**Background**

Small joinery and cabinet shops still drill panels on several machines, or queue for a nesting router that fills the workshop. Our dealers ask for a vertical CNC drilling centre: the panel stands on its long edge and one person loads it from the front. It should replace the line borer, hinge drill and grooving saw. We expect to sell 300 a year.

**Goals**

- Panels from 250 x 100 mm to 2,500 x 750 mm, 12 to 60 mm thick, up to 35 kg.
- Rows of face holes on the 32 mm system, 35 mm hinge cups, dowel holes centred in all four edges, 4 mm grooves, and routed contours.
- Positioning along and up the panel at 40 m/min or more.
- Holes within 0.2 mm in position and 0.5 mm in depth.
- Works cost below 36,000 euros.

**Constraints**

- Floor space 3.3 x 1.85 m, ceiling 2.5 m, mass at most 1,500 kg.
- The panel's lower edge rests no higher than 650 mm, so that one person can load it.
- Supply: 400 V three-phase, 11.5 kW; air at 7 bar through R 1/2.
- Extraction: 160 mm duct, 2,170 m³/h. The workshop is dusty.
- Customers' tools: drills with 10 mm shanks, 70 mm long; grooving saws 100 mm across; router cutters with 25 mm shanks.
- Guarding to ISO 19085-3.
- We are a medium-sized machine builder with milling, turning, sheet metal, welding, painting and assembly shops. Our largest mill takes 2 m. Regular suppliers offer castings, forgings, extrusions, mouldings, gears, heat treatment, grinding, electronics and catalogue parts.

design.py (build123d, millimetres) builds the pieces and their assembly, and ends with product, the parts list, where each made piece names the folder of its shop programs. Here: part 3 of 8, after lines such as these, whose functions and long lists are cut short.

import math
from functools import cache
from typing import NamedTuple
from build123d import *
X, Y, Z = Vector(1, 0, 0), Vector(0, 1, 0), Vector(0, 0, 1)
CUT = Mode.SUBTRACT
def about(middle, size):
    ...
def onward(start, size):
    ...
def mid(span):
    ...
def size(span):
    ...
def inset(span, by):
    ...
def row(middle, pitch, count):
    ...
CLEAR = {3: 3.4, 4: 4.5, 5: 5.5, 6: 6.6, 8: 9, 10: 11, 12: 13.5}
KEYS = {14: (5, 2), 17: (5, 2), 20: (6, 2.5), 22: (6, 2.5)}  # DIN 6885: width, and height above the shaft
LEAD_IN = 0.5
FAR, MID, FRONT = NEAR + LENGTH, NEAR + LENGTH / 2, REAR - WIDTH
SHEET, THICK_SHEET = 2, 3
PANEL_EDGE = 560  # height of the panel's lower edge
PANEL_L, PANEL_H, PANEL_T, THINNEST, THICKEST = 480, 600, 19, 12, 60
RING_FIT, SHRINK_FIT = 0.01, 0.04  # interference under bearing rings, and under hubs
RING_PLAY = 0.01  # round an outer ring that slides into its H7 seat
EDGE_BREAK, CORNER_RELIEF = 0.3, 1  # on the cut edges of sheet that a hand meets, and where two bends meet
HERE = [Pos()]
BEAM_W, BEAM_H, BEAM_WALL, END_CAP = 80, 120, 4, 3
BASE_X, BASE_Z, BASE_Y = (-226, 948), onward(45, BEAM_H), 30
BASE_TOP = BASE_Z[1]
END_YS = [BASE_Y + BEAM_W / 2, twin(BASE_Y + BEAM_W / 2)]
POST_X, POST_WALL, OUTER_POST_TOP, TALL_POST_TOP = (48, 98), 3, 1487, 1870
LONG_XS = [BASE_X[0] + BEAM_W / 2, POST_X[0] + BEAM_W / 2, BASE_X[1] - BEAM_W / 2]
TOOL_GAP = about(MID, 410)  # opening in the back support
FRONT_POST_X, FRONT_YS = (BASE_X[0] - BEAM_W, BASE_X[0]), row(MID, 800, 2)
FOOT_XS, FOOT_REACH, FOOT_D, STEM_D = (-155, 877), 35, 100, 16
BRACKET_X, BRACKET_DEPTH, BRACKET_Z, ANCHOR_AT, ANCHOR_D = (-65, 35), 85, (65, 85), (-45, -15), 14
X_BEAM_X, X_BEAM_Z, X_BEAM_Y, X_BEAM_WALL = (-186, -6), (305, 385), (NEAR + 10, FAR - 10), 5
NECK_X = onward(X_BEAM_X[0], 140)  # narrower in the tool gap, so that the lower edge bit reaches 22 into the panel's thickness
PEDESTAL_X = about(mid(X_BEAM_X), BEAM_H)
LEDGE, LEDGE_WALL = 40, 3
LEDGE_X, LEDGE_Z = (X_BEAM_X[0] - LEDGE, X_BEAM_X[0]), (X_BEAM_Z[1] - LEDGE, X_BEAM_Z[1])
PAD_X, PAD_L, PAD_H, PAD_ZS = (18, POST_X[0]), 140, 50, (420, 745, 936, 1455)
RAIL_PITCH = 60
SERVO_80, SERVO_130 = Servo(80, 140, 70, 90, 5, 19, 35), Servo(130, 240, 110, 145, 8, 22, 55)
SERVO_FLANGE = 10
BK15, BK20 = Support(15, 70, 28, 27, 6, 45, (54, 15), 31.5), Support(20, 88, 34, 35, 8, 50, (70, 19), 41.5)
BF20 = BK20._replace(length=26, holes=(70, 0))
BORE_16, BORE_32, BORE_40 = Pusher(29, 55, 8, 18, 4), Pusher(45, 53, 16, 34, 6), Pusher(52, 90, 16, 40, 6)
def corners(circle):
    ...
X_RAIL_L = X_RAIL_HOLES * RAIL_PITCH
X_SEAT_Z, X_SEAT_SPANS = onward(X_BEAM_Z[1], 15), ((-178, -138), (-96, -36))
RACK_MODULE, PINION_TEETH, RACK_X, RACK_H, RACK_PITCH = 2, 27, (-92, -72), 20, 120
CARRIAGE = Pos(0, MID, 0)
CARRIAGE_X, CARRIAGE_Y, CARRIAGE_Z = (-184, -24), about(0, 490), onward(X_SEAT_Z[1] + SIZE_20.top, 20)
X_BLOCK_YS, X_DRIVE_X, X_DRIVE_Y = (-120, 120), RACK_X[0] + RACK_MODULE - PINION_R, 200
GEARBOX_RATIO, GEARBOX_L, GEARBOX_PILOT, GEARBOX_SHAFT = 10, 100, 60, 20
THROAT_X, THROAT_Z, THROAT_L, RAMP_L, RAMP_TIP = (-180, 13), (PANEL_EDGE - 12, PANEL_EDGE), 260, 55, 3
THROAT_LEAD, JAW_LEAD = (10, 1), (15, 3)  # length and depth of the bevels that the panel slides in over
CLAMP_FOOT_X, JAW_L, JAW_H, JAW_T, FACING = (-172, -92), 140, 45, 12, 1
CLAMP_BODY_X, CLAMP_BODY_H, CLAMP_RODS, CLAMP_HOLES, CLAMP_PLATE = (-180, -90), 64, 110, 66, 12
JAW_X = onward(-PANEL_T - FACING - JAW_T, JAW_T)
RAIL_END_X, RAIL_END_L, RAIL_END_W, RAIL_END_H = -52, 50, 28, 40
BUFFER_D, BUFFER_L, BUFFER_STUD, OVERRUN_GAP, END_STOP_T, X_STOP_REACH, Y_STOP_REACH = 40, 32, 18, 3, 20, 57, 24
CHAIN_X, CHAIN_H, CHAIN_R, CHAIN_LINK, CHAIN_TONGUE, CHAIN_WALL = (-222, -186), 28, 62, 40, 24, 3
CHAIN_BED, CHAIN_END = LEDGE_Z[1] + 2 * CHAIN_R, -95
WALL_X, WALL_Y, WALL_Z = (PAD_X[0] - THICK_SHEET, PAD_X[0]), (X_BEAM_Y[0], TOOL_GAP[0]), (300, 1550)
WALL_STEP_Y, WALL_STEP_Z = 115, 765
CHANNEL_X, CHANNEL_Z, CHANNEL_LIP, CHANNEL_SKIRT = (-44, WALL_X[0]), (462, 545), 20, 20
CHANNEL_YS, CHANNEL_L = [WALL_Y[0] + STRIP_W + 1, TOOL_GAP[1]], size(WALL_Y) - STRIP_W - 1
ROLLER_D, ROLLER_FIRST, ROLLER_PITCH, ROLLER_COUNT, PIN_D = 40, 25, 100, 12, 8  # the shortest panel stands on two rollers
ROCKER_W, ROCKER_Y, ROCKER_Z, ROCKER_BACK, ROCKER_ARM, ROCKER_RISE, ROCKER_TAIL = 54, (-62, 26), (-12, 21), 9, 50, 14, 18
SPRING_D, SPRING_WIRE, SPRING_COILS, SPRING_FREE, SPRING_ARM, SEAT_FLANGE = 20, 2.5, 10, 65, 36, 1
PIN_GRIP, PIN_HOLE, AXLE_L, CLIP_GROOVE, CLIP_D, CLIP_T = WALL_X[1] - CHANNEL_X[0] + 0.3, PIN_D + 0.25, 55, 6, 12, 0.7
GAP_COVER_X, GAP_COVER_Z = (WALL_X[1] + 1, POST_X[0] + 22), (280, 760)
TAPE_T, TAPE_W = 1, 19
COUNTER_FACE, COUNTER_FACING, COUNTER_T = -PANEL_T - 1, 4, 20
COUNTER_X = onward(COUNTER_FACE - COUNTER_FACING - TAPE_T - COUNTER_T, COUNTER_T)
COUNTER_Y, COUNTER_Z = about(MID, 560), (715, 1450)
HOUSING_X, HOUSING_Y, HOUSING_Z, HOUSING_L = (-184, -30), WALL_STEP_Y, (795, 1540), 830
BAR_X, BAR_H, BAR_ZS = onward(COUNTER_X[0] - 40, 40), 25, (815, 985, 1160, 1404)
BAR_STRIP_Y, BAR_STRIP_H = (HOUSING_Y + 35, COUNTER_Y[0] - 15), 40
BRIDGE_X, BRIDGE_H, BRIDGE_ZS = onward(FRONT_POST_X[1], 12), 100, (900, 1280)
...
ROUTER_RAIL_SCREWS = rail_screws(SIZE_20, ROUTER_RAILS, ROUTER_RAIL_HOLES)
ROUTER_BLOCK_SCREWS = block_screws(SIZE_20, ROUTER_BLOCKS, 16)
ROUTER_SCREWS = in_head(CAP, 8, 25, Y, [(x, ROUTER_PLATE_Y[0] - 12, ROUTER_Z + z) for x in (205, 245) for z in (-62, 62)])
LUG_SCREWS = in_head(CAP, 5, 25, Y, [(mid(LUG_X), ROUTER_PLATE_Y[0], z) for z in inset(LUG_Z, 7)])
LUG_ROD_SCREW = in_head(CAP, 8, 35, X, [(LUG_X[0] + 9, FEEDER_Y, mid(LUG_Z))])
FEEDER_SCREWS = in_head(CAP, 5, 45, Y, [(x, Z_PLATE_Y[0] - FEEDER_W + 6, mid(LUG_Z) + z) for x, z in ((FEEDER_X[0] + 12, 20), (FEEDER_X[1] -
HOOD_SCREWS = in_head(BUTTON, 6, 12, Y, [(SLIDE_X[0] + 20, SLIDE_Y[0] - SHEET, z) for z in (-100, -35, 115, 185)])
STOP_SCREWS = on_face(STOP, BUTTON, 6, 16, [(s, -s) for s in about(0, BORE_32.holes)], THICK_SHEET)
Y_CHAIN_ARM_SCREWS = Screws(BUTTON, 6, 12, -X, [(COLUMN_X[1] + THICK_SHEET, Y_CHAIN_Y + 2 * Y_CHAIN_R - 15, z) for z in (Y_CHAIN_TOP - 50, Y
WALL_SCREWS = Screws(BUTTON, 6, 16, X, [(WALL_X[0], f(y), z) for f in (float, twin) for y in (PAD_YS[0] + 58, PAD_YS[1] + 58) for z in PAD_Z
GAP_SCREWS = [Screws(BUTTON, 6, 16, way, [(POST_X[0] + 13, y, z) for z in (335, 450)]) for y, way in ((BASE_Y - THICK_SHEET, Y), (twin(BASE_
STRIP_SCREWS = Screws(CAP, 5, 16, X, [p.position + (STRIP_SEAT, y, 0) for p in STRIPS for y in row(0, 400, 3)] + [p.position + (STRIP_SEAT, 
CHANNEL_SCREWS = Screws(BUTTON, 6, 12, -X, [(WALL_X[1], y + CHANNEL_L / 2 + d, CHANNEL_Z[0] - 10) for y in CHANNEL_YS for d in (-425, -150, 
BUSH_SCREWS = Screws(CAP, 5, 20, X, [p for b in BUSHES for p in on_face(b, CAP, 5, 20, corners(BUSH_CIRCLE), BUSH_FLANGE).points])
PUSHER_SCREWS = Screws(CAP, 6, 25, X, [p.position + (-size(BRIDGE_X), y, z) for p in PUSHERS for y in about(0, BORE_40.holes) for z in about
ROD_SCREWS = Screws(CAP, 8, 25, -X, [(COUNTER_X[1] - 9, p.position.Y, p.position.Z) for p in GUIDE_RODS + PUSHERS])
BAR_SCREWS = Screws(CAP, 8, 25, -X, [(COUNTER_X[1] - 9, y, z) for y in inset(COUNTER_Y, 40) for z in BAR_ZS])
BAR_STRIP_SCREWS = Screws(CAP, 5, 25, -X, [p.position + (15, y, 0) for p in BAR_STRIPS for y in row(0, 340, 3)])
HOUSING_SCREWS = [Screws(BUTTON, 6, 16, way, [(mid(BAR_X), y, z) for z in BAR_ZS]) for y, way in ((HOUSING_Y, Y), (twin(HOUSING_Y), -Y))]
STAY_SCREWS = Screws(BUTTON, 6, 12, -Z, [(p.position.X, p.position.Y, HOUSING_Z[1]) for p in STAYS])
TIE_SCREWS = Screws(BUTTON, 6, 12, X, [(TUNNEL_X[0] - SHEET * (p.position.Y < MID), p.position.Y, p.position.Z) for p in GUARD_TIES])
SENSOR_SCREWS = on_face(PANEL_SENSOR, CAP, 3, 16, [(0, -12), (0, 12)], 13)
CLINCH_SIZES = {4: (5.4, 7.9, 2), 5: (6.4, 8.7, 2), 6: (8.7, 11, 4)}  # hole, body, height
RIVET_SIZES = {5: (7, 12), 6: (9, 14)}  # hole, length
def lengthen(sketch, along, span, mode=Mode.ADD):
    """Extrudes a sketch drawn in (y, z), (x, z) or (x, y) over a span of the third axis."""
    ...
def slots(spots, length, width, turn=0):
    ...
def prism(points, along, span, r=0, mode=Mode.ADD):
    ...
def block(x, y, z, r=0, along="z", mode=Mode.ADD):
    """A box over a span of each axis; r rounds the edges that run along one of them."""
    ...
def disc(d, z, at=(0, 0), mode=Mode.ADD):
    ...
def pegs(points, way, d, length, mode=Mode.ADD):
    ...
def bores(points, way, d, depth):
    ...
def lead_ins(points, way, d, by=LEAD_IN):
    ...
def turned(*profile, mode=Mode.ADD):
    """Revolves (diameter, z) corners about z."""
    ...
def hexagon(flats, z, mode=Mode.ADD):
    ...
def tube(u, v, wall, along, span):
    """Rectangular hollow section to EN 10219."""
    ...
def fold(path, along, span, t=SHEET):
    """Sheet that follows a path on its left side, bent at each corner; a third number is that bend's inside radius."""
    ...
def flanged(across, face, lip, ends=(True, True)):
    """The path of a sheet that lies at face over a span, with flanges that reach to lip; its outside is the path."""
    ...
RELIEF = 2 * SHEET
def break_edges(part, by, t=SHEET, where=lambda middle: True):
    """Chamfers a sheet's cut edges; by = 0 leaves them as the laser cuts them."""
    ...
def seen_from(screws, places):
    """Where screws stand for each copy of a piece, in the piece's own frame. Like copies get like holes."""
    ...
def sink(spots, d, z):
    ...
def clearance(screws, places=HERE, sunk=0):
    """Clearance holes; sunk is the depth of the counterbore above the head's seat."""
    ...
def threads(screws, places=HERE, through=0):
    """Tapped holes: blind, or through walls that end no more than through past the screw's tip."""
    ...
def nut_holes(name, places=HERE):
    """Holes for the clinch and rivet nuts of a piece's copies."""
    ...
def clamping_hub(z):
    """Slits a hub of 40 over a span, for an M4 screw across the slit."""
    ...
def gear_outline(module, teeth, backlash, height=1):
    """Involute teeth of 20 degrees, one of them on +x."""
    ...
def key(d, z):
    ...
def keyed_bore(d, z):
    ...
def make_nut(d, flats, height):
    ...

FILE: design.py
def make_lock_nut():
    """M8, with a nylon insert."""
    with BuildPart() as part:
        add(make_nut(8, 13, 6.8))
        turned((8, 6.8), (12.2, 6.8), (10.4, 9.2), (8, 9.2))
    return part.part


def make_clinch_nut(d):
    hole, body, height = CLINCH_SIZES[d]
    with BuildPart() as part:
        turned((d, -0.9), (hole, -0.9), (hole, 0), (body, 0), (body, height), (d, height))
    return part.part


def make_stud():
    """Self-clinching; its head lies flush in the sheet."""
    with BuildPart() as part:
        turned((0, 0), (STUD_D, 0), (STUD_D, STUD_L - LEAD_IN), (STUD_D - 2 * LEAD_IN, STUD_L), (0, STUD_L))
    return part.part


def make_stud_nut():
    """M4, with a nylon insert."""
    with BuildPart() as part:
        add(make_nut(STUD_D, 7, 3.2))
        turned((STUD_D, 3.2), (6.6, 3.2), (5.6, 5), (STUD_D, 5))
    return part.part


def make_rivet_nut(d):
    hole, length = RIVET_SIZES[d]
    with BuildPart() as part:
        turned((d, -length), (hole, -length), (hole, -LEAD_IN), (hole + 2 * LEAD_IN, 0), (d + 0.6, 0), (d + 0.6, -POST_WALL), (d, -POST_WALL))
    return part.part


def make_dowel(d, length):
    with BuildPart() as part:
        disc(d, (0, length))
        chamfer(part.edges().filter_by(GeomType.CIRCLE), LEAD_IN)
    return part.part


def make_ring(inner, outer, height):
    with BuildPart() as part:
        disc(outer, (0, height))
        disc(inner, (0, height), mode=CUT)
    return part.part


def make_bearing_ring(name, outer):
    bore, outside, width = BEARINGS[name]
    race = bore + 0.32 * (outside - bore)
    with BuildPart() as part:
        if outer:
            shoulder = outside - 0.32 * (outside - bore)
            turned((shoulder, 0), (outside, 0), (outside, width), (shoulder, width), (shoulder, width - 0.3), (race + 0.1, width - 0.3), (race + 0.1, 0.3), (shoulder, 0.3))
        else:
            turned((bore, 0), (race, 0), (race, width), (bore, width))
    return part.part


def make_rotary_seal(shaft, outer):
    """Its lip is drawn free. The air presses its rim on the bearing's outer ring."""
    rim, lip, w = outer - 0.3 * (outer - shaft), shaft - 0.14 * (outer - shaft), ROTARY_SEAL_W
    with BuildPart() as part:
        turned((rim, 0), (outer, 0), (outer, w), (rim, w), (rim, w - 0.4), (lip, w - 1), (lip, 1), (rim, 0.4))
    return part.part


def make_o_ring(bore, cord):
    with BuildPart() as part:
        Torus((bore + cord) / 2, cord / 2)
    return part.part


def rail_section(guide, play=0.0):
    w, h = guide.width / 2 + play, guide.height + play
    side = [(w, 0), (w, 0.3 * h), (w - 2.5, 0.42 * h), (w - 2.5, 0.62 * h), (w, 0.76 * h), (w, h - 1.5), (w - 1.5, h)]
    return side + [(-x, z) for x, z in side[::-1]]


def make_rail(guide, holes):
    with BuildPart() as part:
        prism(rail_section(guide), "y", about(0, holes * RAIL_PITCH))
        clearance(rail_screws(guide, HERE, holes), sunk=guide.height)
    return part.part


@cache
def make_block(guide):
    body = about(0, 0.68 * guide.block_l)
    with BuildPart() as part:
        block(about(0, guide.block_w), body, (5, guide.top))
        block(about(0, guide.block_w - 2), about(0, guide.block_l), (5, guide.top - 2), 2, "y")  # ball returns and wipers
        prism(rail_section(guide, 0.03), "y", about(0, guide.block_l), mode=CUT)
        bores([(x, y, guide.top) for x in about(0, guide.holes[0]) for y in about(0, guide.holes[1])], -Z, guide.screw, guide.depth)
    return part.part


def make_motor(motor, fins=False):
    """Flange on z = 0, shaft along +z, plugs on +x."""
    f, waist, back = motor.flange / 2, 0.17 * motor.flange, -motor.length
    with BuildPart() as part:
        block((-f, f), (-f, f), (-SERVO_FLANGE, 0), 4)
        disc(motor.pilot, (0, 3))
        block((-f, f), (-f, f), (0.78 * back, -SERVO_FLANGE))
        for x, y in corners(motor.circle):  # key room for the screws
            block(about(x * 1.2, 2 * waist), about(y * 1.2, 2 * waist), (0.78 * back, -SERVO_FLANGE), 5, mode=CUT)
        disc(0.9 * motor.flange - 2 * fins * waist / 3, (back, 0.78 * back))  # encoder cap or fan cowl
        for at in row(0, 8, 6) if fins else ():
            for side in (-f, f):
                block(about(at, 4), about(side, 12), (0.76 * back, -2 * SERVO_FLANGE), mode=CUT)
        pegs([(0, 0, 0.68 * back), (0, 0, 0.89 * back)], X, 22, f + 22)
        bores([(x, y, 0) for x, y in corners(motor.circle)], -Z, CLEAR[motor.screw], SERVO_FLANGE)
        disc(motor.shaft + 0.1, (-30, 3), mode=CUT)
    return part.part


def make_motor_shaft(motor, fit=0, keyed=False):
    with BuildPart() as part:
        disc(motor.shaft + fit, (-30, motor.reach))
        if keyed:
            key(motor.shaft, (0.4 * motor.reach, motor.reach - 1))
    return part.part


def make_ball_nut(d, body, flange, circle, screw, length):
    """DIN 69051 flange nut; the flange bears on z = 0."""
    with BuildPart() as part:
        disc(flange, (-NUT_FLANGE, 0))
        block(about(0, flange), about(0, body + 8), (-NUT_FLANGE, 0), mode=Mode.INTERSECT)
        disc(body - 0.04, (0, length))
        disc(d + 0.1, (-NUT_FLANGE, length), mode=CUT)
        bores([(x, y, 0) for x, y in corners(circle)], -Z, CLEAR[screw], NUT_FLANGE)
    return part.part


def make_support(unit, seat=0):
    """Pillow block of a ball screw; its base faces +y. A floating one has a plain seat, in which its bearing slides."""
    with BuildPart() as part:
        block(about(0, unit.width), (unit.centre - unit.seat - unit.screw - 0.5, unit.centre), (0, unit.length), 2)
        block(about(0, 2.4 * unit.journal), (-1.3 * unit.journal, 0), (0, unit.length), 2)
        disc(seat or 1.5 * unit.journal + 0.1, (0, unit.length), mode=CUT)
        clearance(support_screws(unit, HERE), sunk=10)
    return part.part


def make_race(unit):
    ring = 1.5 * unit.journal
    with BuildPart() as part:
        disc(ring, (0, unit.length + 1))
        disc(ring + 4, onward(unit.length + 0.1, LOCKNUT))
        disc(unit.journal, (0, unit.length + LOCKNUT + 1), mode=CUT)
    return part.part


def make_cylinder(unit, front, barrel=None):
    """Its rod is along +z. It is screwed by its front face on z = 0, or by its back."""
    span, side = (-unit.length, 0) if front else (0, unit.length), about(0, unit.side)
    with BuildPart() as part:
        block(side, side, span, 3)
        disc(unit.rod + 0.06, (span[0] + 6, span[1]), mode=CUT)
        if barrel:
            disc(*barrel, mode=CUT)
        bores([(x, y, 0) for x in about(0, unit.holes) for y in about(0, unit.holes)], -Z if front else Z, unit.screw, 3 * unit.screw)
        for x in side:  # slots for the end switches
            block(about(x, 5), about(0, 4), span, mode=CUT)
    return part.part


def make_rod(d, z, thread=0, piston=None):
    with BuildPart() as part:
        disc(d, z)
        chamfer(part.edges().filter_by(GeomType.CIRCLE), LEAD_IN)
        if piston:
            disc(*piston)
        if thread:
            disc(thread, (z[1] - 2.5 * thread, z[1]), mode=CUT)
    return part.part


def make_chain_end(width):
    """End link of a closed cable chain, with its screw tongue."""
    across = about(0, width)
    with BuildPart() as part:
        block(across, (0, CHAIN_LINK), (0, CHAIN_H), 3, "y")
        block(inset(across, CHAIN_WALL), (0, CHAIN_LINK), inset((0, CHAIN_H), CHAIN_WALL), mode=CUT)
        block(inset(across, CHAIN_WALL), (-CHAIN_TONGUE, 0), (0, CHAIN_WALL))
        clearance(chain_screws(Pos(), width))
    return part.part


# ---------------------------------------------------------------- welded frame
BEAM_ACROSS, BEAM_UP = about(0, BEAM_W), about(0, BEAM_H)


def make_end_beam():
    with BuildPart() as part:
        tube(BEAM_ACROSS, BEAM_UP, BEAM_WALL, "x", about(0, size(BASE_X) - 2 * END_CAP))
    return part.part


def make_base_cap():
    with BuildPart() as part:
        block(about(0, END_CAP), BEAM_ACROSS, BEAM_UP, 2 * BEAM_WALL, "x")
        bores([(-END_CAP, 0, -40)], X, 6.5, 2 * END_CAP)  # vent
    return part.part


def make_long_beam():
    with BuildPart() as part:
        tube(BEAM_ACROSS, BEAM_UP, BEAM_WALL, "y", about(0, size(END_YS) - BEAM_W))
        nut_holes("Long beam", LONG_BEAMS)
    return part.part


def make_cross_beam():
    with BuildPart() as part:
        tube(BEAM_ACROSS, BEAM_UP, BEAM_WALL, "x", about(0, size(LONG_XS[1:]) - BEAM_W))
        nut_holes("Cross beam", CROSS_BEAMS)
    return part.part


def make_short_beam():
    with BuildPart() as part:
        tube(BEAM_ACROSS, BEAM_UP, BEAM_WALL, "x", about(0, size(LONG_XS[:2]) - BEAM_W))
    return part.part


def make_pedestal():
    with BuildPart() as part:
        tube(BEAM_UP, BEAM_ACROSS, BEAM_WALL, "z", (0, X_BEAM_Z[0] - BASE_TOP))
    return part.part


def make_tie():
    with BuildPart() as part:
        tube(BEAM_ACROSS, BEAM_ACROSS, BEAM_WALL, "x", (0, POST_X[0] - PEDESTAL_X[1]))
    return part.part


def make_foot_bracket():
    with BuildPart() as part:
        front = FOOT_REACH - BRACKET_DEPTH
        prism([(BRACKET_X[0], FOOT_REACH), (BRACKET_X[0], front, 4), (BRACKET_X[1], front, 4), (BRACKET_X[1], FOOT_REACH)], "z", about(0, size(BRACKET_Z)))
        disc(STEM_D, about(0, size(BRACKET_Z)), mode=CUT)
        disc(ANCHOR_D, about(0, size(BRACKET_Z)), ANCHOR_AT, CUT)
    return part.part


def make_foot():
    with BuildPart() as part:
        turned((0, 0), (FOOT_D, 0), (FOOT_D, 14), (FOOT_D - 10, 19), (34, 26), (STEM_D, 32), (STEM_D, BRACKET_Z[1] + 6), (0, BRACKET_Z[1] + 6))
        hexagon(8, (BRACKET_Z[1] - 2, BRACKET_Z[1] + 6), CUT)
    return part.part


def make_x_beam():
    with BuildPart() as part:
        tube(X_BEAM_X, about(0, size(X_BEAM_Z)), X_BEAM_WALL, "y", (0, TOOL_GAP[0] - END_CAP - X_BEAM_Y[0]))
        threads(RAIL_END_SCREWS, X_BEAMS, through=1)
    return part.part


def make_x_beam_neck():
    with BuildPart() as part:
        tube(NECK_X, X_BEAM_Z, X_BEAM_WALL, "y", TOOL_GAP)
    return part.part


def make_end_stop(reach):
    with BuildPart() as part:
        block((-reach, BUFFER_D / 2), about(0, BUFFER_D), (-END_STOP_T, 0))
        disc(8, (-END_STOP_T, 0), mode=CUT)
    return part.part


def make_buffer():
    with BuildPart() as part:
        turned((0, -BUFFER_STUD), (8, -BUFFER_STUD), (8, 0), (BUFFER_D, 0), (BUFFER_D, BUFFER_L - 8), (BUFFER_D - 12, BUFFER_L), (0, BUFFER_L))
    return part.part


def make_x_beam_cap():
    with BuildPart() as part:
        block(about(0, size(X_BEAM_X)), about(0, END_CAP), about(0, size(X_BEAM_Z)), 2 * X_BEAM_WALL, "y")
    return part.part


def make_ledge():
    """Carries the cable chain and the guards."""
    with BuildPart() as part:
        tube(LEDGE_X, LEDGE_Z, LEDGE_WALL, "y", X_BEAM_Y)
        nut_holes("Ledge")
    return part.part


def make_x_seat(rear):
    with BuildPart() as part:
        block(X_SEAT_SPANS[rear], about(0, X_RAIL_L / 2), X_SEAT_Z)
        threads(X_RAIL_SCREWS, X_SEATS, through=5)
        if rear:
            threads(RACK_SCREWS, X_SEATS, through=5)
    return part.part


def make_outer_post():
    with BuildPart() as part:
        tube(about(0, size(POST_X)), BEAM_ACROSS, POST_WALL, "z", (0, OUTER_POST_TOP - BASE_TOP))
        nut_holes("Outer post", OUTER_POSTS)
    return part.part


def make_post_cap():
    with BuildPart() as part:
        block(about(0, size(POST_X)), BEAM_ACROSS, (0, END_CAP), 2 * POST_WALL)
    return part.part


def make_inner_post():
    with BuildPart() as part:
        tube(about(0, size(POST_X)), BEAM_ACROSS, POST_WALL, "z", (0, TALL_POST_TOP - BASE_TOP))
        nut_holes("Inner post", INNER_POSTS)
    return part.part


def make_front_post(far):
    with BuildPart() as part:
        tube(BEAM_ACROSS, BEAM_ACROSS, BEAM_WALL, "z", about(0, TALL_POST_TOP - BASE_Z[0]))
        nut_holes("Hinge post" if far else "Lock post", [FRONT_POSTS[far]])
    return part.part


def make_guard_tie():
    """Reaches from a front post behind the guard, and holds it and the console upright."""
    with BuildPart() as part:
        block(about(0, GUARD_TIE_T), (-20, FRONT_YS[0] + BEAM_W / 2 - 10 - GUARD_TIE_Y), about(0, 40))
        threads(TIE_SCREWS, GUARD_TIES[:1], through=1)
    return part.part


def make_wall_pad():
    with BuildPart() as part:
        block(about(0, size(PAD_X)), about(0, PAD_L), about(0, PAD_H))
        threads(WALL_SCREWS, WALL_PADS[::len(PAD_ZS)], through=size(PAD_X) - 12)
    return part.part


def make_bridge():
    with BuildPart() as part:
        block((0, size(BRIDGE_X)), about(0, size(FRONT_YS) + BEAM_W / 2), about(0, BRIDGE_H), 3, "x")
        bores([(0, y - MID, 0) for y in GUIDE_YS], X, BUSH_D + 0.4, size(BRIDGE_X))
        threads(BUSH_SCREWS, BRIDGES, through=1)
        clearance(PUSHER_SCREWS, BRIDGES)
    return part.part


def make_column_foot(edge=EDGE_BREAK):
    with BuildPart() as part:
        block(inset(COLUMN_X, -50), inset(COLUMN_Y, -14), (BASE_TOP, COLUMN_Z[0]), 10)
        disc(80, (BASE_TOP, COLUMN_Z[0]), (mid(COLUMN_X), mid(COLUMN_Y)), CUT)
        break_edges(part, edge, COLUMN_Z[0] - BASE_TOP)
    return part.part


def make_column():
    with BuildPart() as part:
        tube(COLUMN_X, COLUMN_Y, COLUMN_WALL, "z", COLUMN_Z)
        for screws in (Y_FLOATING_SCREWS, Y_SUPPORT_SCREWS, Y_CHAIN_ARM_SCREWS):
            threads(screws, through=2)
    return part.part


def make_column_top():
    """Closes the column, and carries the Y motor behind it. The motor slides in slots to tension the belt."""
    with BuildPart() as part:
        end = Y_MOTOR_Y + SERVO_130.flange / 2 + BELT_TAKE_UP
        x0, x1 = about(mid(COLUMN_X), SERVO_130.flange + 30)
        prism([(COLUMN_X[0], COLUMN_Y[0]), (COLUMN_X[1], COLUMN_Y[0]), (COLUMN_X[1], COLUMN_Y[1]), (x1, end), (x0, end), (COLUMN_X[0], COLUMN_Y[1])], "z", COLUMN_TOP, 16)
        for d, places in ((SERVO_130.pilot + 1, [Y_MOTOR]), (CLEAR[8], Y_MOTOR_WASHERS)):
            lengthen(slots([(p.position.X, p.position.Y) for p in places], d + BELT_TAKE_UP, d, 90), "z", COLUMN_TOP, CUT)
    return part.part


def make_y_seat():
    with BuildPart() as part:
        block(about(0, Y_SEAT_W), (0, size(Y_SEAT_Y)), about(0, Y_RAIL_HOLES * RAIL_PITCH))
        threads(Y_RAIL_SCREWS, Y_SEATS, through=14)
    return part.part


# ---------------------------------------------------------------- X axis and clamp
def make_rack():
    pitch, tip, root = math.pi * RACK_MODULE, RACK_X[0], RACK_X[0] + 2.25 * RACK_MODULE
    flank = lambda x: pitch / 4 - 0.05 + (x - tip - RACK_MODULE) * math.tan(math.radians(20))
    first, last = (round((y - X_DRIVE_Y) / pitch) for y in about(0, X_RAIL_L - 2 * pitch))
    teeth = [(x, MID + X_DRIVE_Y + k * pitch + side * flank(x)) for k in range(first, last + 1) for x, side in ((root, -1), (tip, -1), (tip, 1), (root, 1))]
    y0, y1 = about(MID, X_RAIL_L)
    with BuildPart() as part:
        with BuildSketch(Plane.XY.offset(X_SEAT_Z[1])):
            Polygon((RACK_X[1], y0), (root, y0), *teeth, (root, y1), (RACK_X[1], y1), align=None)
        extrude(amount=RACK_H, dir=Z)
        clearance(RACK_SCREWS, sunk=RACK_H)
    return part.part


PINION_Z = (CARRIAGE_Z[1] - X_SEAT_Z[1] - RACK_H, CARRIAGE_Z[1] - X_SEAT_Z[1] - 1)


def make_pinion():
    with BuildPart() as part:
        lengthen(gear_outline(RACK_MODULE, PINION_TEETH, 0.1), "z", PINION_Z)
        keyed_bore(GEARBOX_SHAFT, PINION_Z)
    return part.part


def make_gearbox():
    f = about(0, SERVO_80.flange)
    with BuildPart() as part:
        disc(SERVO_80.flange - 4, (-GEARBOX_L, 0))
        block(f, f, (-16, 0), 4)
        block(f, f, onward(-GEARBOX_L, 20), 4)
        disc(GEARBOX_PILOT - 0.04, (0, 6))
        disc(SERVO_80.pilot + 0.04, onward(-GEARBOX_L, 4), mode=CUT)
        disc(40.1, (-GEARBOX_L, -20), mode=CUT)
        bores([(HUB_SCREW_AT, 0, 12 - GEARBOX_L)], -Y, 9, SERVO_80.flange)  # key hole
        disc(GEARBOX_SHAFT + 0.1, (-20, 6), mode=CUT)
        bores([(x, y, 0) for x, y in corners(SERVO_80.circle)], -Z, 5, 13)
        bores([(x, y, -GEARBOX_L) for x, y in corners(SERVO_80.circle)], Z, 5, 13)
    return part.part


def make_gearbox_input():
    with BuildPart() as part:
        disc(40, (6 - GEARBOX_L, -46))
        disc(10, (-46, -30))  # sun wheel
        clamping_hub(onward(6 - GEARBOX_L, 12))
        disc(SERVO_80.shaft, onward(-GEARBOX_L, SERVO_80.reach + 2), mode=CUT)
    return part.part


def make_gearbox_output():
    with BuildPart() as part:
        disc(40, (-45.5, -20))  # planet carrier
        disc(10.4, (-45.5, -29), mode=CUT)
        disc(GEARBOX_SHAFT + SHRINK_FIT, (-20, PINION_Z[1]))
        key(GEARBOX_SHAFT, inset(PINION_Z, 1))
    return part.part


def make_carriage_plate():
    with BuildPart() as part:
        block(CARRIAGE_X, CARRIAGE_Y, CARRIAGE_Z, 8)
        disc(GEARBOX_PILOT, CARRIAGE_Z, (X_DRIVE_X, X_DRIVE_Y), CUT)
        lead_ins([(X_DRIVE_X, X_DRIVE_Y, CARRIAGE_Z[1])], -Z, GEARBOX_PILOT)
        for screws in (X_BLOCK_SCREWS, GEARBOX_SCREWS, CLAMP_FOOT_SCREWS):
            clearance(screws, [CARRIAGE], sunk=10)
        threads(CHAIN_ARM_SCREWS, [CARRIAGE])
    return part.part


def make_clamp_foot():
    z = (CARRIAGE_Z[1], THROAT_Z[0])
    with BuildPart() as part:
        block(CLAMP_FOOT_X, about(0, 130), z)
        threads(CLAMP_FOOT_SCREWS, [CARRIAGE])
        threads(CLAMP_SCREWS, [CARRIAGE])
    return part.part


def make_throat():
    """The panel stands on it; its ramps push the support rollers down."""
    end, (low, top) = THROAT_L / 2, THROAT_Z
    half = [(end - RAMP_L, low), (end, top - RAMP_TIP), (end, top - THROAT_LEAD[1]), (end - THROAT_LEAD[0], top)]
    with BuildPart() as part:
        prism(half + [(-y, z) for y, z in half[::-1]], "x", THROAT_X)
        clearance(CLAMP_SCREWS, [CARRIAGE])
        clearance(DATUM_SCREWS, [CARRIAGE], sunk=10)
    return part.part


JAW_Z = (THROAT_Z[1], THROAT_Z[1] + JAW_H)


def jaw_bar(face, back, z):
    half = [(back, JAW_L / 2), (face + math.copysign(JAW_LEAD[1], back - face), JAW_L / 2), (face, JAW_L / 2 - JAW_LEAD[0])]
    prism(half + [(x, -y) for x, y in half[::-1]], "z", z)


def make_datum_jaw():
    with BuildPart() as part:
        jaw_bar(FACING, FACING + JAW_T, JAW_Z)
        threads(DATUM_SCREWS, [CARRIAGE])
    return part.part


def make_jaw():
    with BuildPart() as part:
        jaw_bar(JAW_X[1], JAW_X[0], (JAW_Z[0] + 1, JAW_Z[1]))
        clearance(JAW_SCREWS, [CARRIAGE], sunk=10)
    return part.part


def make_jaw_facing():
    with BuildPart() as part:
        block((0, FACING), about(0, JAW_L - 2 * JAW_LEAD[0]), inset(JAW_Z, 2), 3, "x")
        bores([(0, y - MID, z) for _, y, z in JAW_SCREWS.points], X, 6.5, FACING)  # key holes
    return part.part


CLAMP_AXIS_Z = THROAT_Z[1] + CLAMP_BODY_H / 2


def make_clamp_cylinder():
    with BuildPart() as part:
        block(CLAMP_BODY_X, about(0, CLAMP_RODS + 38), onward(THROAT_Z[1], CLAMP_BODY_H), 4, "x")
        bores([(CLAMP_BODY_X[1], y, CLAMP_AXIS_Z) for y in row(0, CLAMP_RODS / 2, 3)], -X, 20.06, size(CLAMP_BODY_X) - 4)
        clearance(CLAMP_SCREWS, [CARRIAGE], sunk=20)
    return part.part


def make_clamp_ram():
    plate = onward(JAW_X[0] - CLAMP_PLATE, CLAMP_PLATE)
    with BuildPart() as part:
        block(plate, about(0, CLAMP_RODS + 36), inset(onward(THROAT_Z[1], CLAMP_BODY_H), 3), 4, "x")
        pegs([(plate[0], y, CLAMP_AXIS_Z) for y in row(0, CLAMP_RODS / 2, 3)], -X, 20, size(CLAMP_BODY_X) - 2)
        threads(JAW_SCREWS, [CARRIAGE], through=2)
    return part.part


def make_chain_arm():
    with BuildPart() as part:
        x = CHAIN_X[1] + 7
        fold([(CHAIN_X[0], CHAIN_BED - THICK_SHEET), (x, CHAIN_BED - THICK_SHEET), (x, CARRIAGE_Z[1]), (-112, CARRIAGE_Z[1])], "y", onward(CHAIN_END, 28), THICK_SHEET)
        clearance(CHAIN_ARM_SCREWS, [CARRIAGE])
        nut_holes("Chain arm", [CARRIAGE])
    return part.part


def make_rail_end():
    """Keeps the guide blocks on their rail while the carriage is off."""
    with BuildPart() as part:
        block(about(0, RAIL_END_W), about(0, RAIL_END_L), (0, RAIL_END_H), 3, "y")
        clearance(RAIL_END_SCREWS, RAIL_ENDS[:1], sunk=RAIL_END_H)
    return part.part


def make_panel():
    """The work: a cabinet side with two rows of shelf holes."""
    with BuildPart() as part:
        block((-PANEL_T, 0), about(0, PANEL_L), onward(PANEL_EDGE, PANEL_H))
        bores([(0, y, z) for y in row(0, GRID, ROW_COUNT)[1:] for z in SHOW_ROWS], -X, 8.4, SHOW_DEPTH + 1)
    return part.part


SHOW_ROWS, SHOW_DEPTH = (HEAD_Z + 80, HEAD_Z - 140), 12


# ---------------------------------------------------------------- back support, rollers and stop
def make_wall(edge=EDGE_BREAK):
    y0, y1, step = WALL_Y[0] - MID, WALL_Y[1] - MID, WALL_STEP_Y - MID
    with BuildPart() as part:
        prism([(y0, WALL_Z[0]), (y1, WALL_Z[0]), (y1, WALL_Z[1]), (step, WALL_Z[1]), (step, WALL_STEP_Z + 8), (step - 90, WALL_STEP_Z + 8), (step - 90, WALL_STEP_Z - 20), (y0, WALL_STEP_Z - 20)], "x", about(0, THICK_SHEET), 3)
        break_edges(part, edge, THICK_SHEET)
        for screws in (WALL_SCREWS, CHANNEL_SCREWS, STOP_SCREWS):
            clearance(screws, WALLS)
        nut_holes("Back wall", WALLS)
        threads(SENSOR_SCREWS, WALLS, through=1)
        pins = [(p.position.Y, p.position.Z) for p in seen_from(ROCKER_PINS, WALLS) if y0 < p.position.Y < y1]
        lengthen(slots(pins, PIN_D + 2, PIN_HOLE), "x", about(0, THICK_SHEET), CUT)  # close in height, where the rollers' load bears
        for place, d in ((STOP, BORE_32.rod + 1), (PANEL_SENSOR, 11)):
            sink(seen_from([place], WALLS), d, (-THICK_SHEET, THICK_SHEET))
    return part.part


def make_gap_cover(edge=EDGE_BREAK):
    """Keeps fingers out from behind the back wall."""
    with BuildPart() as part:
        block(GAP_COVER_X, about(0, THICK_SHEET), GAP_COVER_Z, 3, "y")
        clearance(GAP_SCREWS[0], GAP_COVERS[:1])
        break_edges(part, edge, THICK_SHEET)
    return part.part


def make_strip(places, y, z):
    """A slide strip that the panel's rear face runs on."""
    with BuildPart() as part:
        block((0, WALL_X[0]), about(0, y), about(0, z))
        clearance(STRIP_SCREWS, places[:1], sunk=10)
    return part.part

def make_channel():
    """Holds the front ends of the rocker pins; their other ends lie in the back wall."""
    with BuildPart() as part:
        (x0, x1), (z0, z1) = CHANNEL_X, CHANNEL_Z
        fold([(x0 - CHANNEL_LIP, z1 - THICK_SHEET), (x0, z1 - THICK_SHEET), (x0, z0), (x1 - THICK_SHEET, z0), (x1 - THICK_SHEET, z0 - CHANNEL_SKIRT)], "y", (0, CHANNEL_L), THICK_SHEET)
        sink(seen_from(ROCKER_PINS[:2 * ROLLER_COUNT], CHANNELS[:1]), PIN_HOLE, (-size(CHANNEL_X), 0))
        sink(seen_from(SPRINGS[:ROLLER_COUNT], CHANNELS[:1]), PIN_D, (-SEAT_FLANGE - THICK_SHEET, 0))
        nut_holes("Roller channel", CHANNELS)
    return part.part


def make_channel_cap():
    with BuildPart() as part:
        block((CHANNEL_X[0] - CHANNEL_LIP, CHANNEL_X[0] + 8), about(0, THICK_SHEET), (CHANNEL_Z[0] - 8, CHANNEL_Z[1]), 2, "y")
    return part.part


def make_rocker():
    with BuildPart() as part:
        fold(flanged(about(0, ROCKER_W), *ROCKER_Z), "y", ROCKER_Y)
        prism([(-SPRING_ARM, ROCKER_Z[1]), (-20, ROCKER_BACK), (ROCKER_Y[1], ROCKER_BACK), (ROCKER_Y[1], ROCKER_Z[1])], "x", about(0, ROCKER_W), mode=CUT)
        bores([(-ROCKER_W / 2, 0, 0)], X, PIN_HOLE, ROCKER_W)
        bores([(-ROCKER_W / 2, -ROCKER_ARM, ROCKER_RISE)], X, PIN_D, ROCKER_W)
        disc(PIN_D, onward(ROCKER_Z[0], SHEET), (0, -SPRING_ARM), CUT)
    return part.part


def make_roller():
    a, b = about(0, ROCKER_W - 2 * SHEET - 1)
    with BuildPart() as part:
        turned((PIN_D + 0.2, a), (ROLLER_D - 2, a), (ROLLER_D, a + 1), (ROLLER_D, b - 1), (ROLLER_D - 2, b), (PIN_D + 0.2, b))
    return part.part


def make_rocker_pin():
    groove, end = onward(PIN_GRIP, CLIP_T + 0.05), PIN_GRIP + 3
    with BuildPart() as part:
        turned((0, -2.5), (CLIP_D, -2.5), (CLIP_D, 0), (PIN_D, 0), (PIN_D, groove[0]), (CLIP_GROOVE, groove[0]), (CLIP_GROOVE, groove[1]), (PIN_D, groove[1]), (PIN_D, end - LEAD_IN), (PIN_D - 1, end), (0, end))
    return part.part


def make_e_clip(groove, d, t):
    with BuildPart() as part:
        disc(d, (0, t))
        disc(groove, (0, t), mode=CUT)
        block((0, d), about(0, 0.88 * groove), (0, t), mode=CUT)
    return part.part


def make_spring_seat():
    """The spring stands on its flange, and so keeps it in."""
    d, peg, low = SPRING_D - 2 * SPRING_WIRE - 1, PIN_D + 0.08, -SEAT_FLANGE
    with BuildPart() as part:
        turned((0, low - 3), (PIN_D - 1, low - 3), (peg, low - 2.4), (peg, low), (SPRING_D, low), (SPRING_D, 0), (d, 0), (d, 4), (d - 3, 7), (0, 7))
    return part.part


def make_sensor():
    with BuildPart() as part:
        block(about(0, 18), about(0, 34), (0, 13), 2)
        disc(9, (-THICK_SHEET, 0))
        disc(5, onward(13, PLUG_L))  # M5 plug
        clearance(SENSOR_SCREWS, [PANEL_SENSOR])
    return part.part


# ---------------------------------------------------------------- counter-pressure unit
def make_counter_plate():
    with BuildPart() as part:
        block(COUNTER_X, COUNTER_Y, COUNTER_Z, 12, "x")
        clearance(BAR_SCREWS, sunk=10)
        clearance(ROD_SCREWS, sunk=10)
    return part.part


def make_counter_facing():
    with BuildPart() as part:
        block((COUNTER_X[1] + TAPE_T, COUNTER_FACE), COUNTER_Y, COUNTER_Z, 12, "x")
        bores([Vector(p) for p in BAR_SCREWS.points + ROD_SCREWS.points], X, 8.5, COUNTER_T)  # key holes
    return part.part


def make_facing_tape():
    with BuildPart() as part:
        block(onward(COUNTER_X[1], TAPE_T), about(0, TAPE_W), inset(COUNTER_Z, 12))
    return part.part


def make_bar():
    with BuildPart() as part:
        block(about(0, size(BAR_X)), about(0, 2 * (MID - HOUSING_Y - SHEET)), about(0, BAR_H))
        threads(BAR_SCREWS, BARS[:1])
        threads(BAR_STRIP_SCREWS, BARS[1:2])
        for screws in HOUSING_SCREWS:
            threads(screws, BARS[:1])
        sink(seen_from(STAYS, BARS[-1:]), 6, (-BAR_H, 0))
    return part.part


def make_bar_strip():
    with BuildPart() as part:
        block((0, COUNTER_FACE - BAR_X[1] - 1), about(0, size(BAR_STRIP_Y)), about(0, BAR_STRIP_H))
        clearance(BAR_STRIP_SCREWS, BAR_STRIPS[:1], sunk=10)
    return part.part


def make_guide_rod():
    with BuildPart() as part:
        turned((0, 0), (GUIDE_ROD_D - 1, 0), (GUIDE_ROD_D, 0.5), (GUIDE_ROD_D, GUIDE_ROD_L - 1), (GUIDE_ROD_D - 2, GUIDE_ROD_L), (0, GUIDE_ROD_L))
        threads(ROD_SCREWS, GUIDE_RODS[:1])
    return part.part


def make_bush():
    with BuildPart() as part:
        block(about(0, BUSH_SQUARE), about(0, BUSH_SQUARE), (0, BUSH_FLANGE), 5)
        disc(BUSH_D, (BUSH_FLANGE - BUSH_L, 0))
        disc(GUIDE_ROD_D + 0.01, (-BUSH_L, BUSH_FLANGE), mode=CUT)
        bores([(x, y, 0) for x, y in corners(BUSH_CIRCLE)], Z, CLEAR[5], BUSH_FLANGE)
    return part.part


def make_stay():
    height = HOUSING_Z[1] - SHEET - BAR_ZS[-1] - BAR_H / 2
    with BuildPart() as part:
        hexagon(13, (0, height))
        disc(6, (-12, 0))
        disc(6, (height - 14, height), mode=CUT)
    return part.part


def other_side():
    mirror(about=Plane((0, MID, 0), z_dir=Y), mode=Mode.REPLACE)


def make_housing(far, edge=EDGE_BREAK):
    """Travels with the counter plate, and keeps hands away from the tools."""
    with BuildPart() as part:
        x = (HOUSING_X[0], HOUSING_X[1] - RELIEF - CORNER_RELIEF)
        fold([(HOUSING_Y + HOUSING_L, HOUSING_Z[1]), (HOUSING_Y, HOUSING_Z[1]), (HOUSING_Y, HOUSING_Z[0])], "x", x)
        fold([(HOUSING_X[0], HOUSING_Y), (HOUSING_X[1], HOUSING_Y), (HOUSING_X[1], HOUSING_Y + 30)], "z", (HOUSING_Z[0], HOUSING_Z[1] - RELIEF - CORNER_RELIEF))
        clearance(HOUSING_SCREWS[0])
        clearance(STAY_SCREWS)
        if far:
            other_side()
        break_edges(part, edge)
    return part.part


# ---------------------------------------------------------------- Y axis
def make_y_bearing_block():
    """The screw and the head hang on its shoulder."""
    with BuildPart() as part:
        add(make_support(BK20, Y_PAIR_SHOULDER))
        disc(BEARINGS["7004"][1] + RING_PLAY, (Y_PAIR_Z[0], BK20.length), mode=CUT)
        threads(Y_COVER_SCREWS, Y_SUPPORTS[1:], through=2)
    return part.part


def make_y_bearing_cover():
    with BuildPart() as part:
        block(about(0, 2.4 * BK20.journal), about(0, 2.6 * BK20.journal), Y_COVER_Z, 2)
        disc(BEARINGS["7004"][1] - 0.1, (Y_PAIR_Z[1], Y_COVER_Z[0]))
        disc(Y_PAIR_SHOULDER, (Y_PAIR_Z[1], Y_COVER_Z[0]), mode=CUT)
        disc(Y_COLLAR_D + 0.5, Y_COVER_Z, mode=CUT)
        clearance(Y_COVER_SCREWS, Y_SUPPORTS[1:])
    return part.part


def make_y_screw():
    low, (high, thread), top = Y_FLOATING_Z[1], (Y_SUPPORT_ZS[1] + z for z in Y_PAIR_Z), PULLEY_Z + BELT_W + 6
    tail, journal, seat = BF20.journal + RING_FIT, BK20.journal + RING_FIT, PULLEY_SEAT - SLIP_FIT
    end, g0, g1, track = Y_CLIP_Z[0] - 3, Y_CLIP_Z[0], Y_CLIP_Z[1] + 0.05, inset((low, high), Y_SHOULDER_L)
    with BuildPart() as part:
        turned((0, end), (Y_TAIL_D, end), (Y_TAIL_D, g0), (Y_CLIP_GROOVE, g0), (Y_CLIP_GROOVE, g1), (tail - 2 * LEAD_IN, g1), (tail, g1 + LEAD_IN), (tail, low), (Y_SHOULDER_D, low),
               (Y_SHOULDER_D, high), (journal, high), (journal, thread - LEAD_IN), (journal - 2 * LEAD_IN, thread),
               (BK20.journal, thread + LEAD_IN), (BK20.journal, PULLEY_Z - LEAD_IN), (BK20.journal - 2 * LEAD_IN, PULLEY_Z), (seat, PULLEY_Z), (seat, top), (0, top))
        disc(Y_SCREW_D, track)
        block((0, PULLEY_SEAT / 2 + LOW_KEY), about(0, KEYS[PULLEY_SEAT][0]), (PULLEY_Z + 2, top - 2))
    return part.part


def make_pulley(k, bore):
    teeth, d = PULLEY_TEETH[k], PULLEY_DS[k]
    with BuildPart() as part:
        disc(d, (0, BELT_W + 6))
        with Locations((0, 0, BELT_W / 2 + 3)):
            with PolarLocations(d / 2 - 0.5, teeth):
                Cylinder(1.5, BELT_W + 2, mode=CUT)
        for z in (0, BELT_W + 4):
            disc(d + 4, onward(z, 2))
        keyed_bore(bore, (0, BELT_W + 6))
        bores([(bore / 2, 0, BELT_W / 2 + 3)], X, 6, d)  # the set screw bears on the key
    return part.part


def belt_outline(out):
    """Round both pulleys, so far outside their teeth."""
    big, small = (d / 2 + out for d in PULLEY_DS)
    slant = math.asin((big - small) / BELT_CENTRES)
    touch = lambda r, y, side: (side * r * math.cos(slant), y + r * math.sin(slant))
    with BuildSketch() as sketch:
        with BuildLine():
            ThreePointArc(touch(big, 0, -1), (0, -big), touch(big, 0, 1))
            Line(touch(big, 0, 1), touch(small, BELT_CENTRES, 1))
            ThreePointArc(touch(small, BELT_CENTRES, 1), (0, BELT_CENTRES + small), touch(small, BELT_CENTRES, -1))
            Line(touch(small, BELT_CENTRES, -1), touch(big, 0, -1))
        make_face()
    return sketch.sketch


def make_belt():
    with BuildPart() as part:
        lengthen(belt_outline(BELT_BACK), "z", (0, BELT_W))
        lengthen(belt_outline(0), "z", (0, BELT_W), CUT)
    return part.part


def make_y_slide():
    with BuildPart() as part:
        block(SLIDE_X, SLIDE_Y, SLIDE_Z, 4, "y")
        block(SLIDE_X, (SLIDE_Y[0], TRENCH_FLOOR), TRENCH_Z, mode=CUT)
        clearance(Y_BLOCK_SCREWS, [HEAD], sunk=10)
        clearance(Y_BRACKET_SCREWS, [HEAD], sunk=10)
        for screws in (Z_RAIL_SCREWS, Z_PLATE_SCREWS, HOOD_SCREWS, Y_CHAIN_SCREWS[1]):
            threads(screws, [HEAD])
        for screws in (Z_SUPPORT_SCREWS, Z_STOP_SCREWS):
            threads(screws, [HEAD], through=10)
    return part.part


def make_y_nut_bracket():
    centre = (mid(Y_RAIL_XS), Y_SCREW_Y - HEAD_Y)
    with BuildPart() as part:
        block(about(centre[0], 2 * Y_BUFFER_AT + 32), (SLIDE_Y[1], centre[1] + Y_NUT_D / 2 + 6), Y_NUT_Z)
        disc(Y_NUT_D, Y_NUT_Z, centre, CUT)
        lead_ins([(*centre, Y_NUT_Z[0])], Z, Y_NUT_D)
        threads(Y_BRACKET_SCREWS, [HEAD])
        threads(Y_NUT_SCREWS, [HEAD])
    return part.part


def make_y_chain_arm():
    with BuildPart() as part:
        y = Y_CHAIN_BACK + THICK_SHEET
        fold([(Y_CHAIN_X[1], y), (COLUMN_X[1], y), (COLUMN_X[1], y - 48)], "z", (Y_CHAIN_TOP - 65, Y_CHAIN_TOP + 5), THICK_SHEET)
        clearance(Y_CHAIN_ARM_SCREWS)
        nut_holes("Y chain arm")
    return part.part


# ---------------------------------------------------------------- Z axis
def make_z_screw():
    step, journal = Z_SUPPORT_X + BK15.length + LOCKNUT + 2, BK15.journal + 2 * RING_FIT
    with BuildPart() as part:
        turned((0, Z_SCREW_START), (Z_SCREW_D, Z_SCREW_START), (Z_SCREW_D, Z_SUPPORT_X), (journal, Z_SUPPORT_X), (journal, step), (12, step), (12, mid(COUPLING_X) - 2), (0, mid(COUPLING_X) - 2))
    return part.part


def make_z_stop():
    """The ball nut runs against the buffer on this block, or against the one on the bearing unit."""
    with BuildPart() as part:
        block(Z_STOP_X, (TRENCH_FLOOR - 47, TRENCH_FLOOR), about(Z_SCREW_Z, 70))
        clearance(Z_STOP_SCREWS, [HEAD], sunk=10)
    return part.part


def make_coupling():
    a, b = COUPLING_X
    bellows = [(COUPLING_D - 2 - 5 * (k % 2), a + 13 + k * 1.25) for k in range(9)]
    with BuildPart() as part:
        turned((12, a), (COUPLING_D, a), (COUPLING_D, a + 12), *bellows, (COUPLING_D, b - 12), (COUPLING_D, b), (SERVO_80.shaft, b), (SERVO_80.shaft, mid(COUPLING_X)), (12, mid(COUPLING_X)))
        for end in (a, b - 12):
            clamping_hub(onward(end, 12))
    return part.part


def make_z_motor_plate():
    with BuildPart() as part:
        block(Z_MOTOR_PLATE, (Z_SCREW_Y - 44, SLIDE_Y[1]), inset(TRENCH_Z, -30), 6, "x")
        bores([(Z_MOTOR_PLATE[0], Z_SCREW_Y, Z_SCREW_Z)], X, SERVO_80.pilot, size(Z_MOTOR_PLATE))
        lead_ins([(Z_MOTOR_PLATE[1], Z_SCREW_Y, Z_SCREW_Z)], -X, SERVO_80.pilot)
        clearance(Z_PLATE_SCREWS, [HEAD])
        threads(Z_MOTOR_SCREWS, [HEAD], through=3)
    return part.part


def make_z_nut_bracket():
    with BuildPart() as part:
        block(Z_NUT_X, (Z_PLATE_Y[1], TRENCH_FLOOR - 4), about(Z_SCREW_Z, 76))
        bores([(Z_NUT_X[0], Z_SCREW_Y, Z_SCREW_Z)], X, 36, size(Z_NUT_X))
        lead_ins([(Z_NUT_X[0], Z_SCREW_Y, Z_SCREW_Z)], X, 36)
        threads(Z_BRACKET_SCREWS, [HEAD])
        threads(Z_NUT_SCREWS, [HEAD])
    return part.part


def make_z_plate():
    with BuildPart() as part:
        block(Z_PLATE_X, Z_PLATE_Y, Z_PLATE_Z, 6, "y")
        for screws in (Z_BLOCK_SCREWS, Z_BRACKET_SCREWS, BLOCK_MOUNT_SCREWS):
            clearance(screws, [HEAD], sunk=10)
        threads(ROUTER_RAIL_SCREWS, [HEAD])
        threads(FEEDER_SCREWS, [HEAD])
    return part.part


# ---------------------------------------------------------------- router
def make_router_plate():
    (x0, x1), (z0, z1) = ROUTER_PLATE_X, ROUTER_PLATE_Z
    with BuildPart() as part:
        prism([(x0, z0), (LUG_X[0], z0, 9), (LUG_X[0], LUG_Z[0] - 2), (LUG_X[1], LUG_Z[0] - 2), (LUG_X[1], z0, 9), (x1, z0), (x1, z1), (x0, z1)], "y", ROUTER_PLATE_Y, 4)
        clearance(ROUTER_BLOCK_SCREWS, [HEAD], sunk=10)
        clearance(LUG_SCREWS, [HEAD])
        threads(ROUTER_SCREWS, [HEAD], through=3)
    return part.part


def make_lug():
    with BuildPart() as part:
        block(LUG_X, (ROUTER_PLATE_Y[1], Z_PLATE_Y[0] - 5), LUG_Z)
        threads(LUG_SCREWS, [HEAD])
        clearance(LUG_ROD_SCREW, [HEAD], sunk=10)
    return part.part


def make_feeder():
    with BuildPart() as part:
        block(FEEDER_X, about(FEEDER_Y, FEEDER_W), about(mid(LUG_Z), FEEDER_H), 3, "x")
        bores([(FEEDER_X[0], FEEDER_Y, mid(LUG_Z))], X, 16.06, size(FEEDER_X) - 8)
        clearance(FEEDER_SCREWS, [HEAD], sunk=10)
    return part.part


ROUTER_CHUCK = (TIP_X + 70, 0)
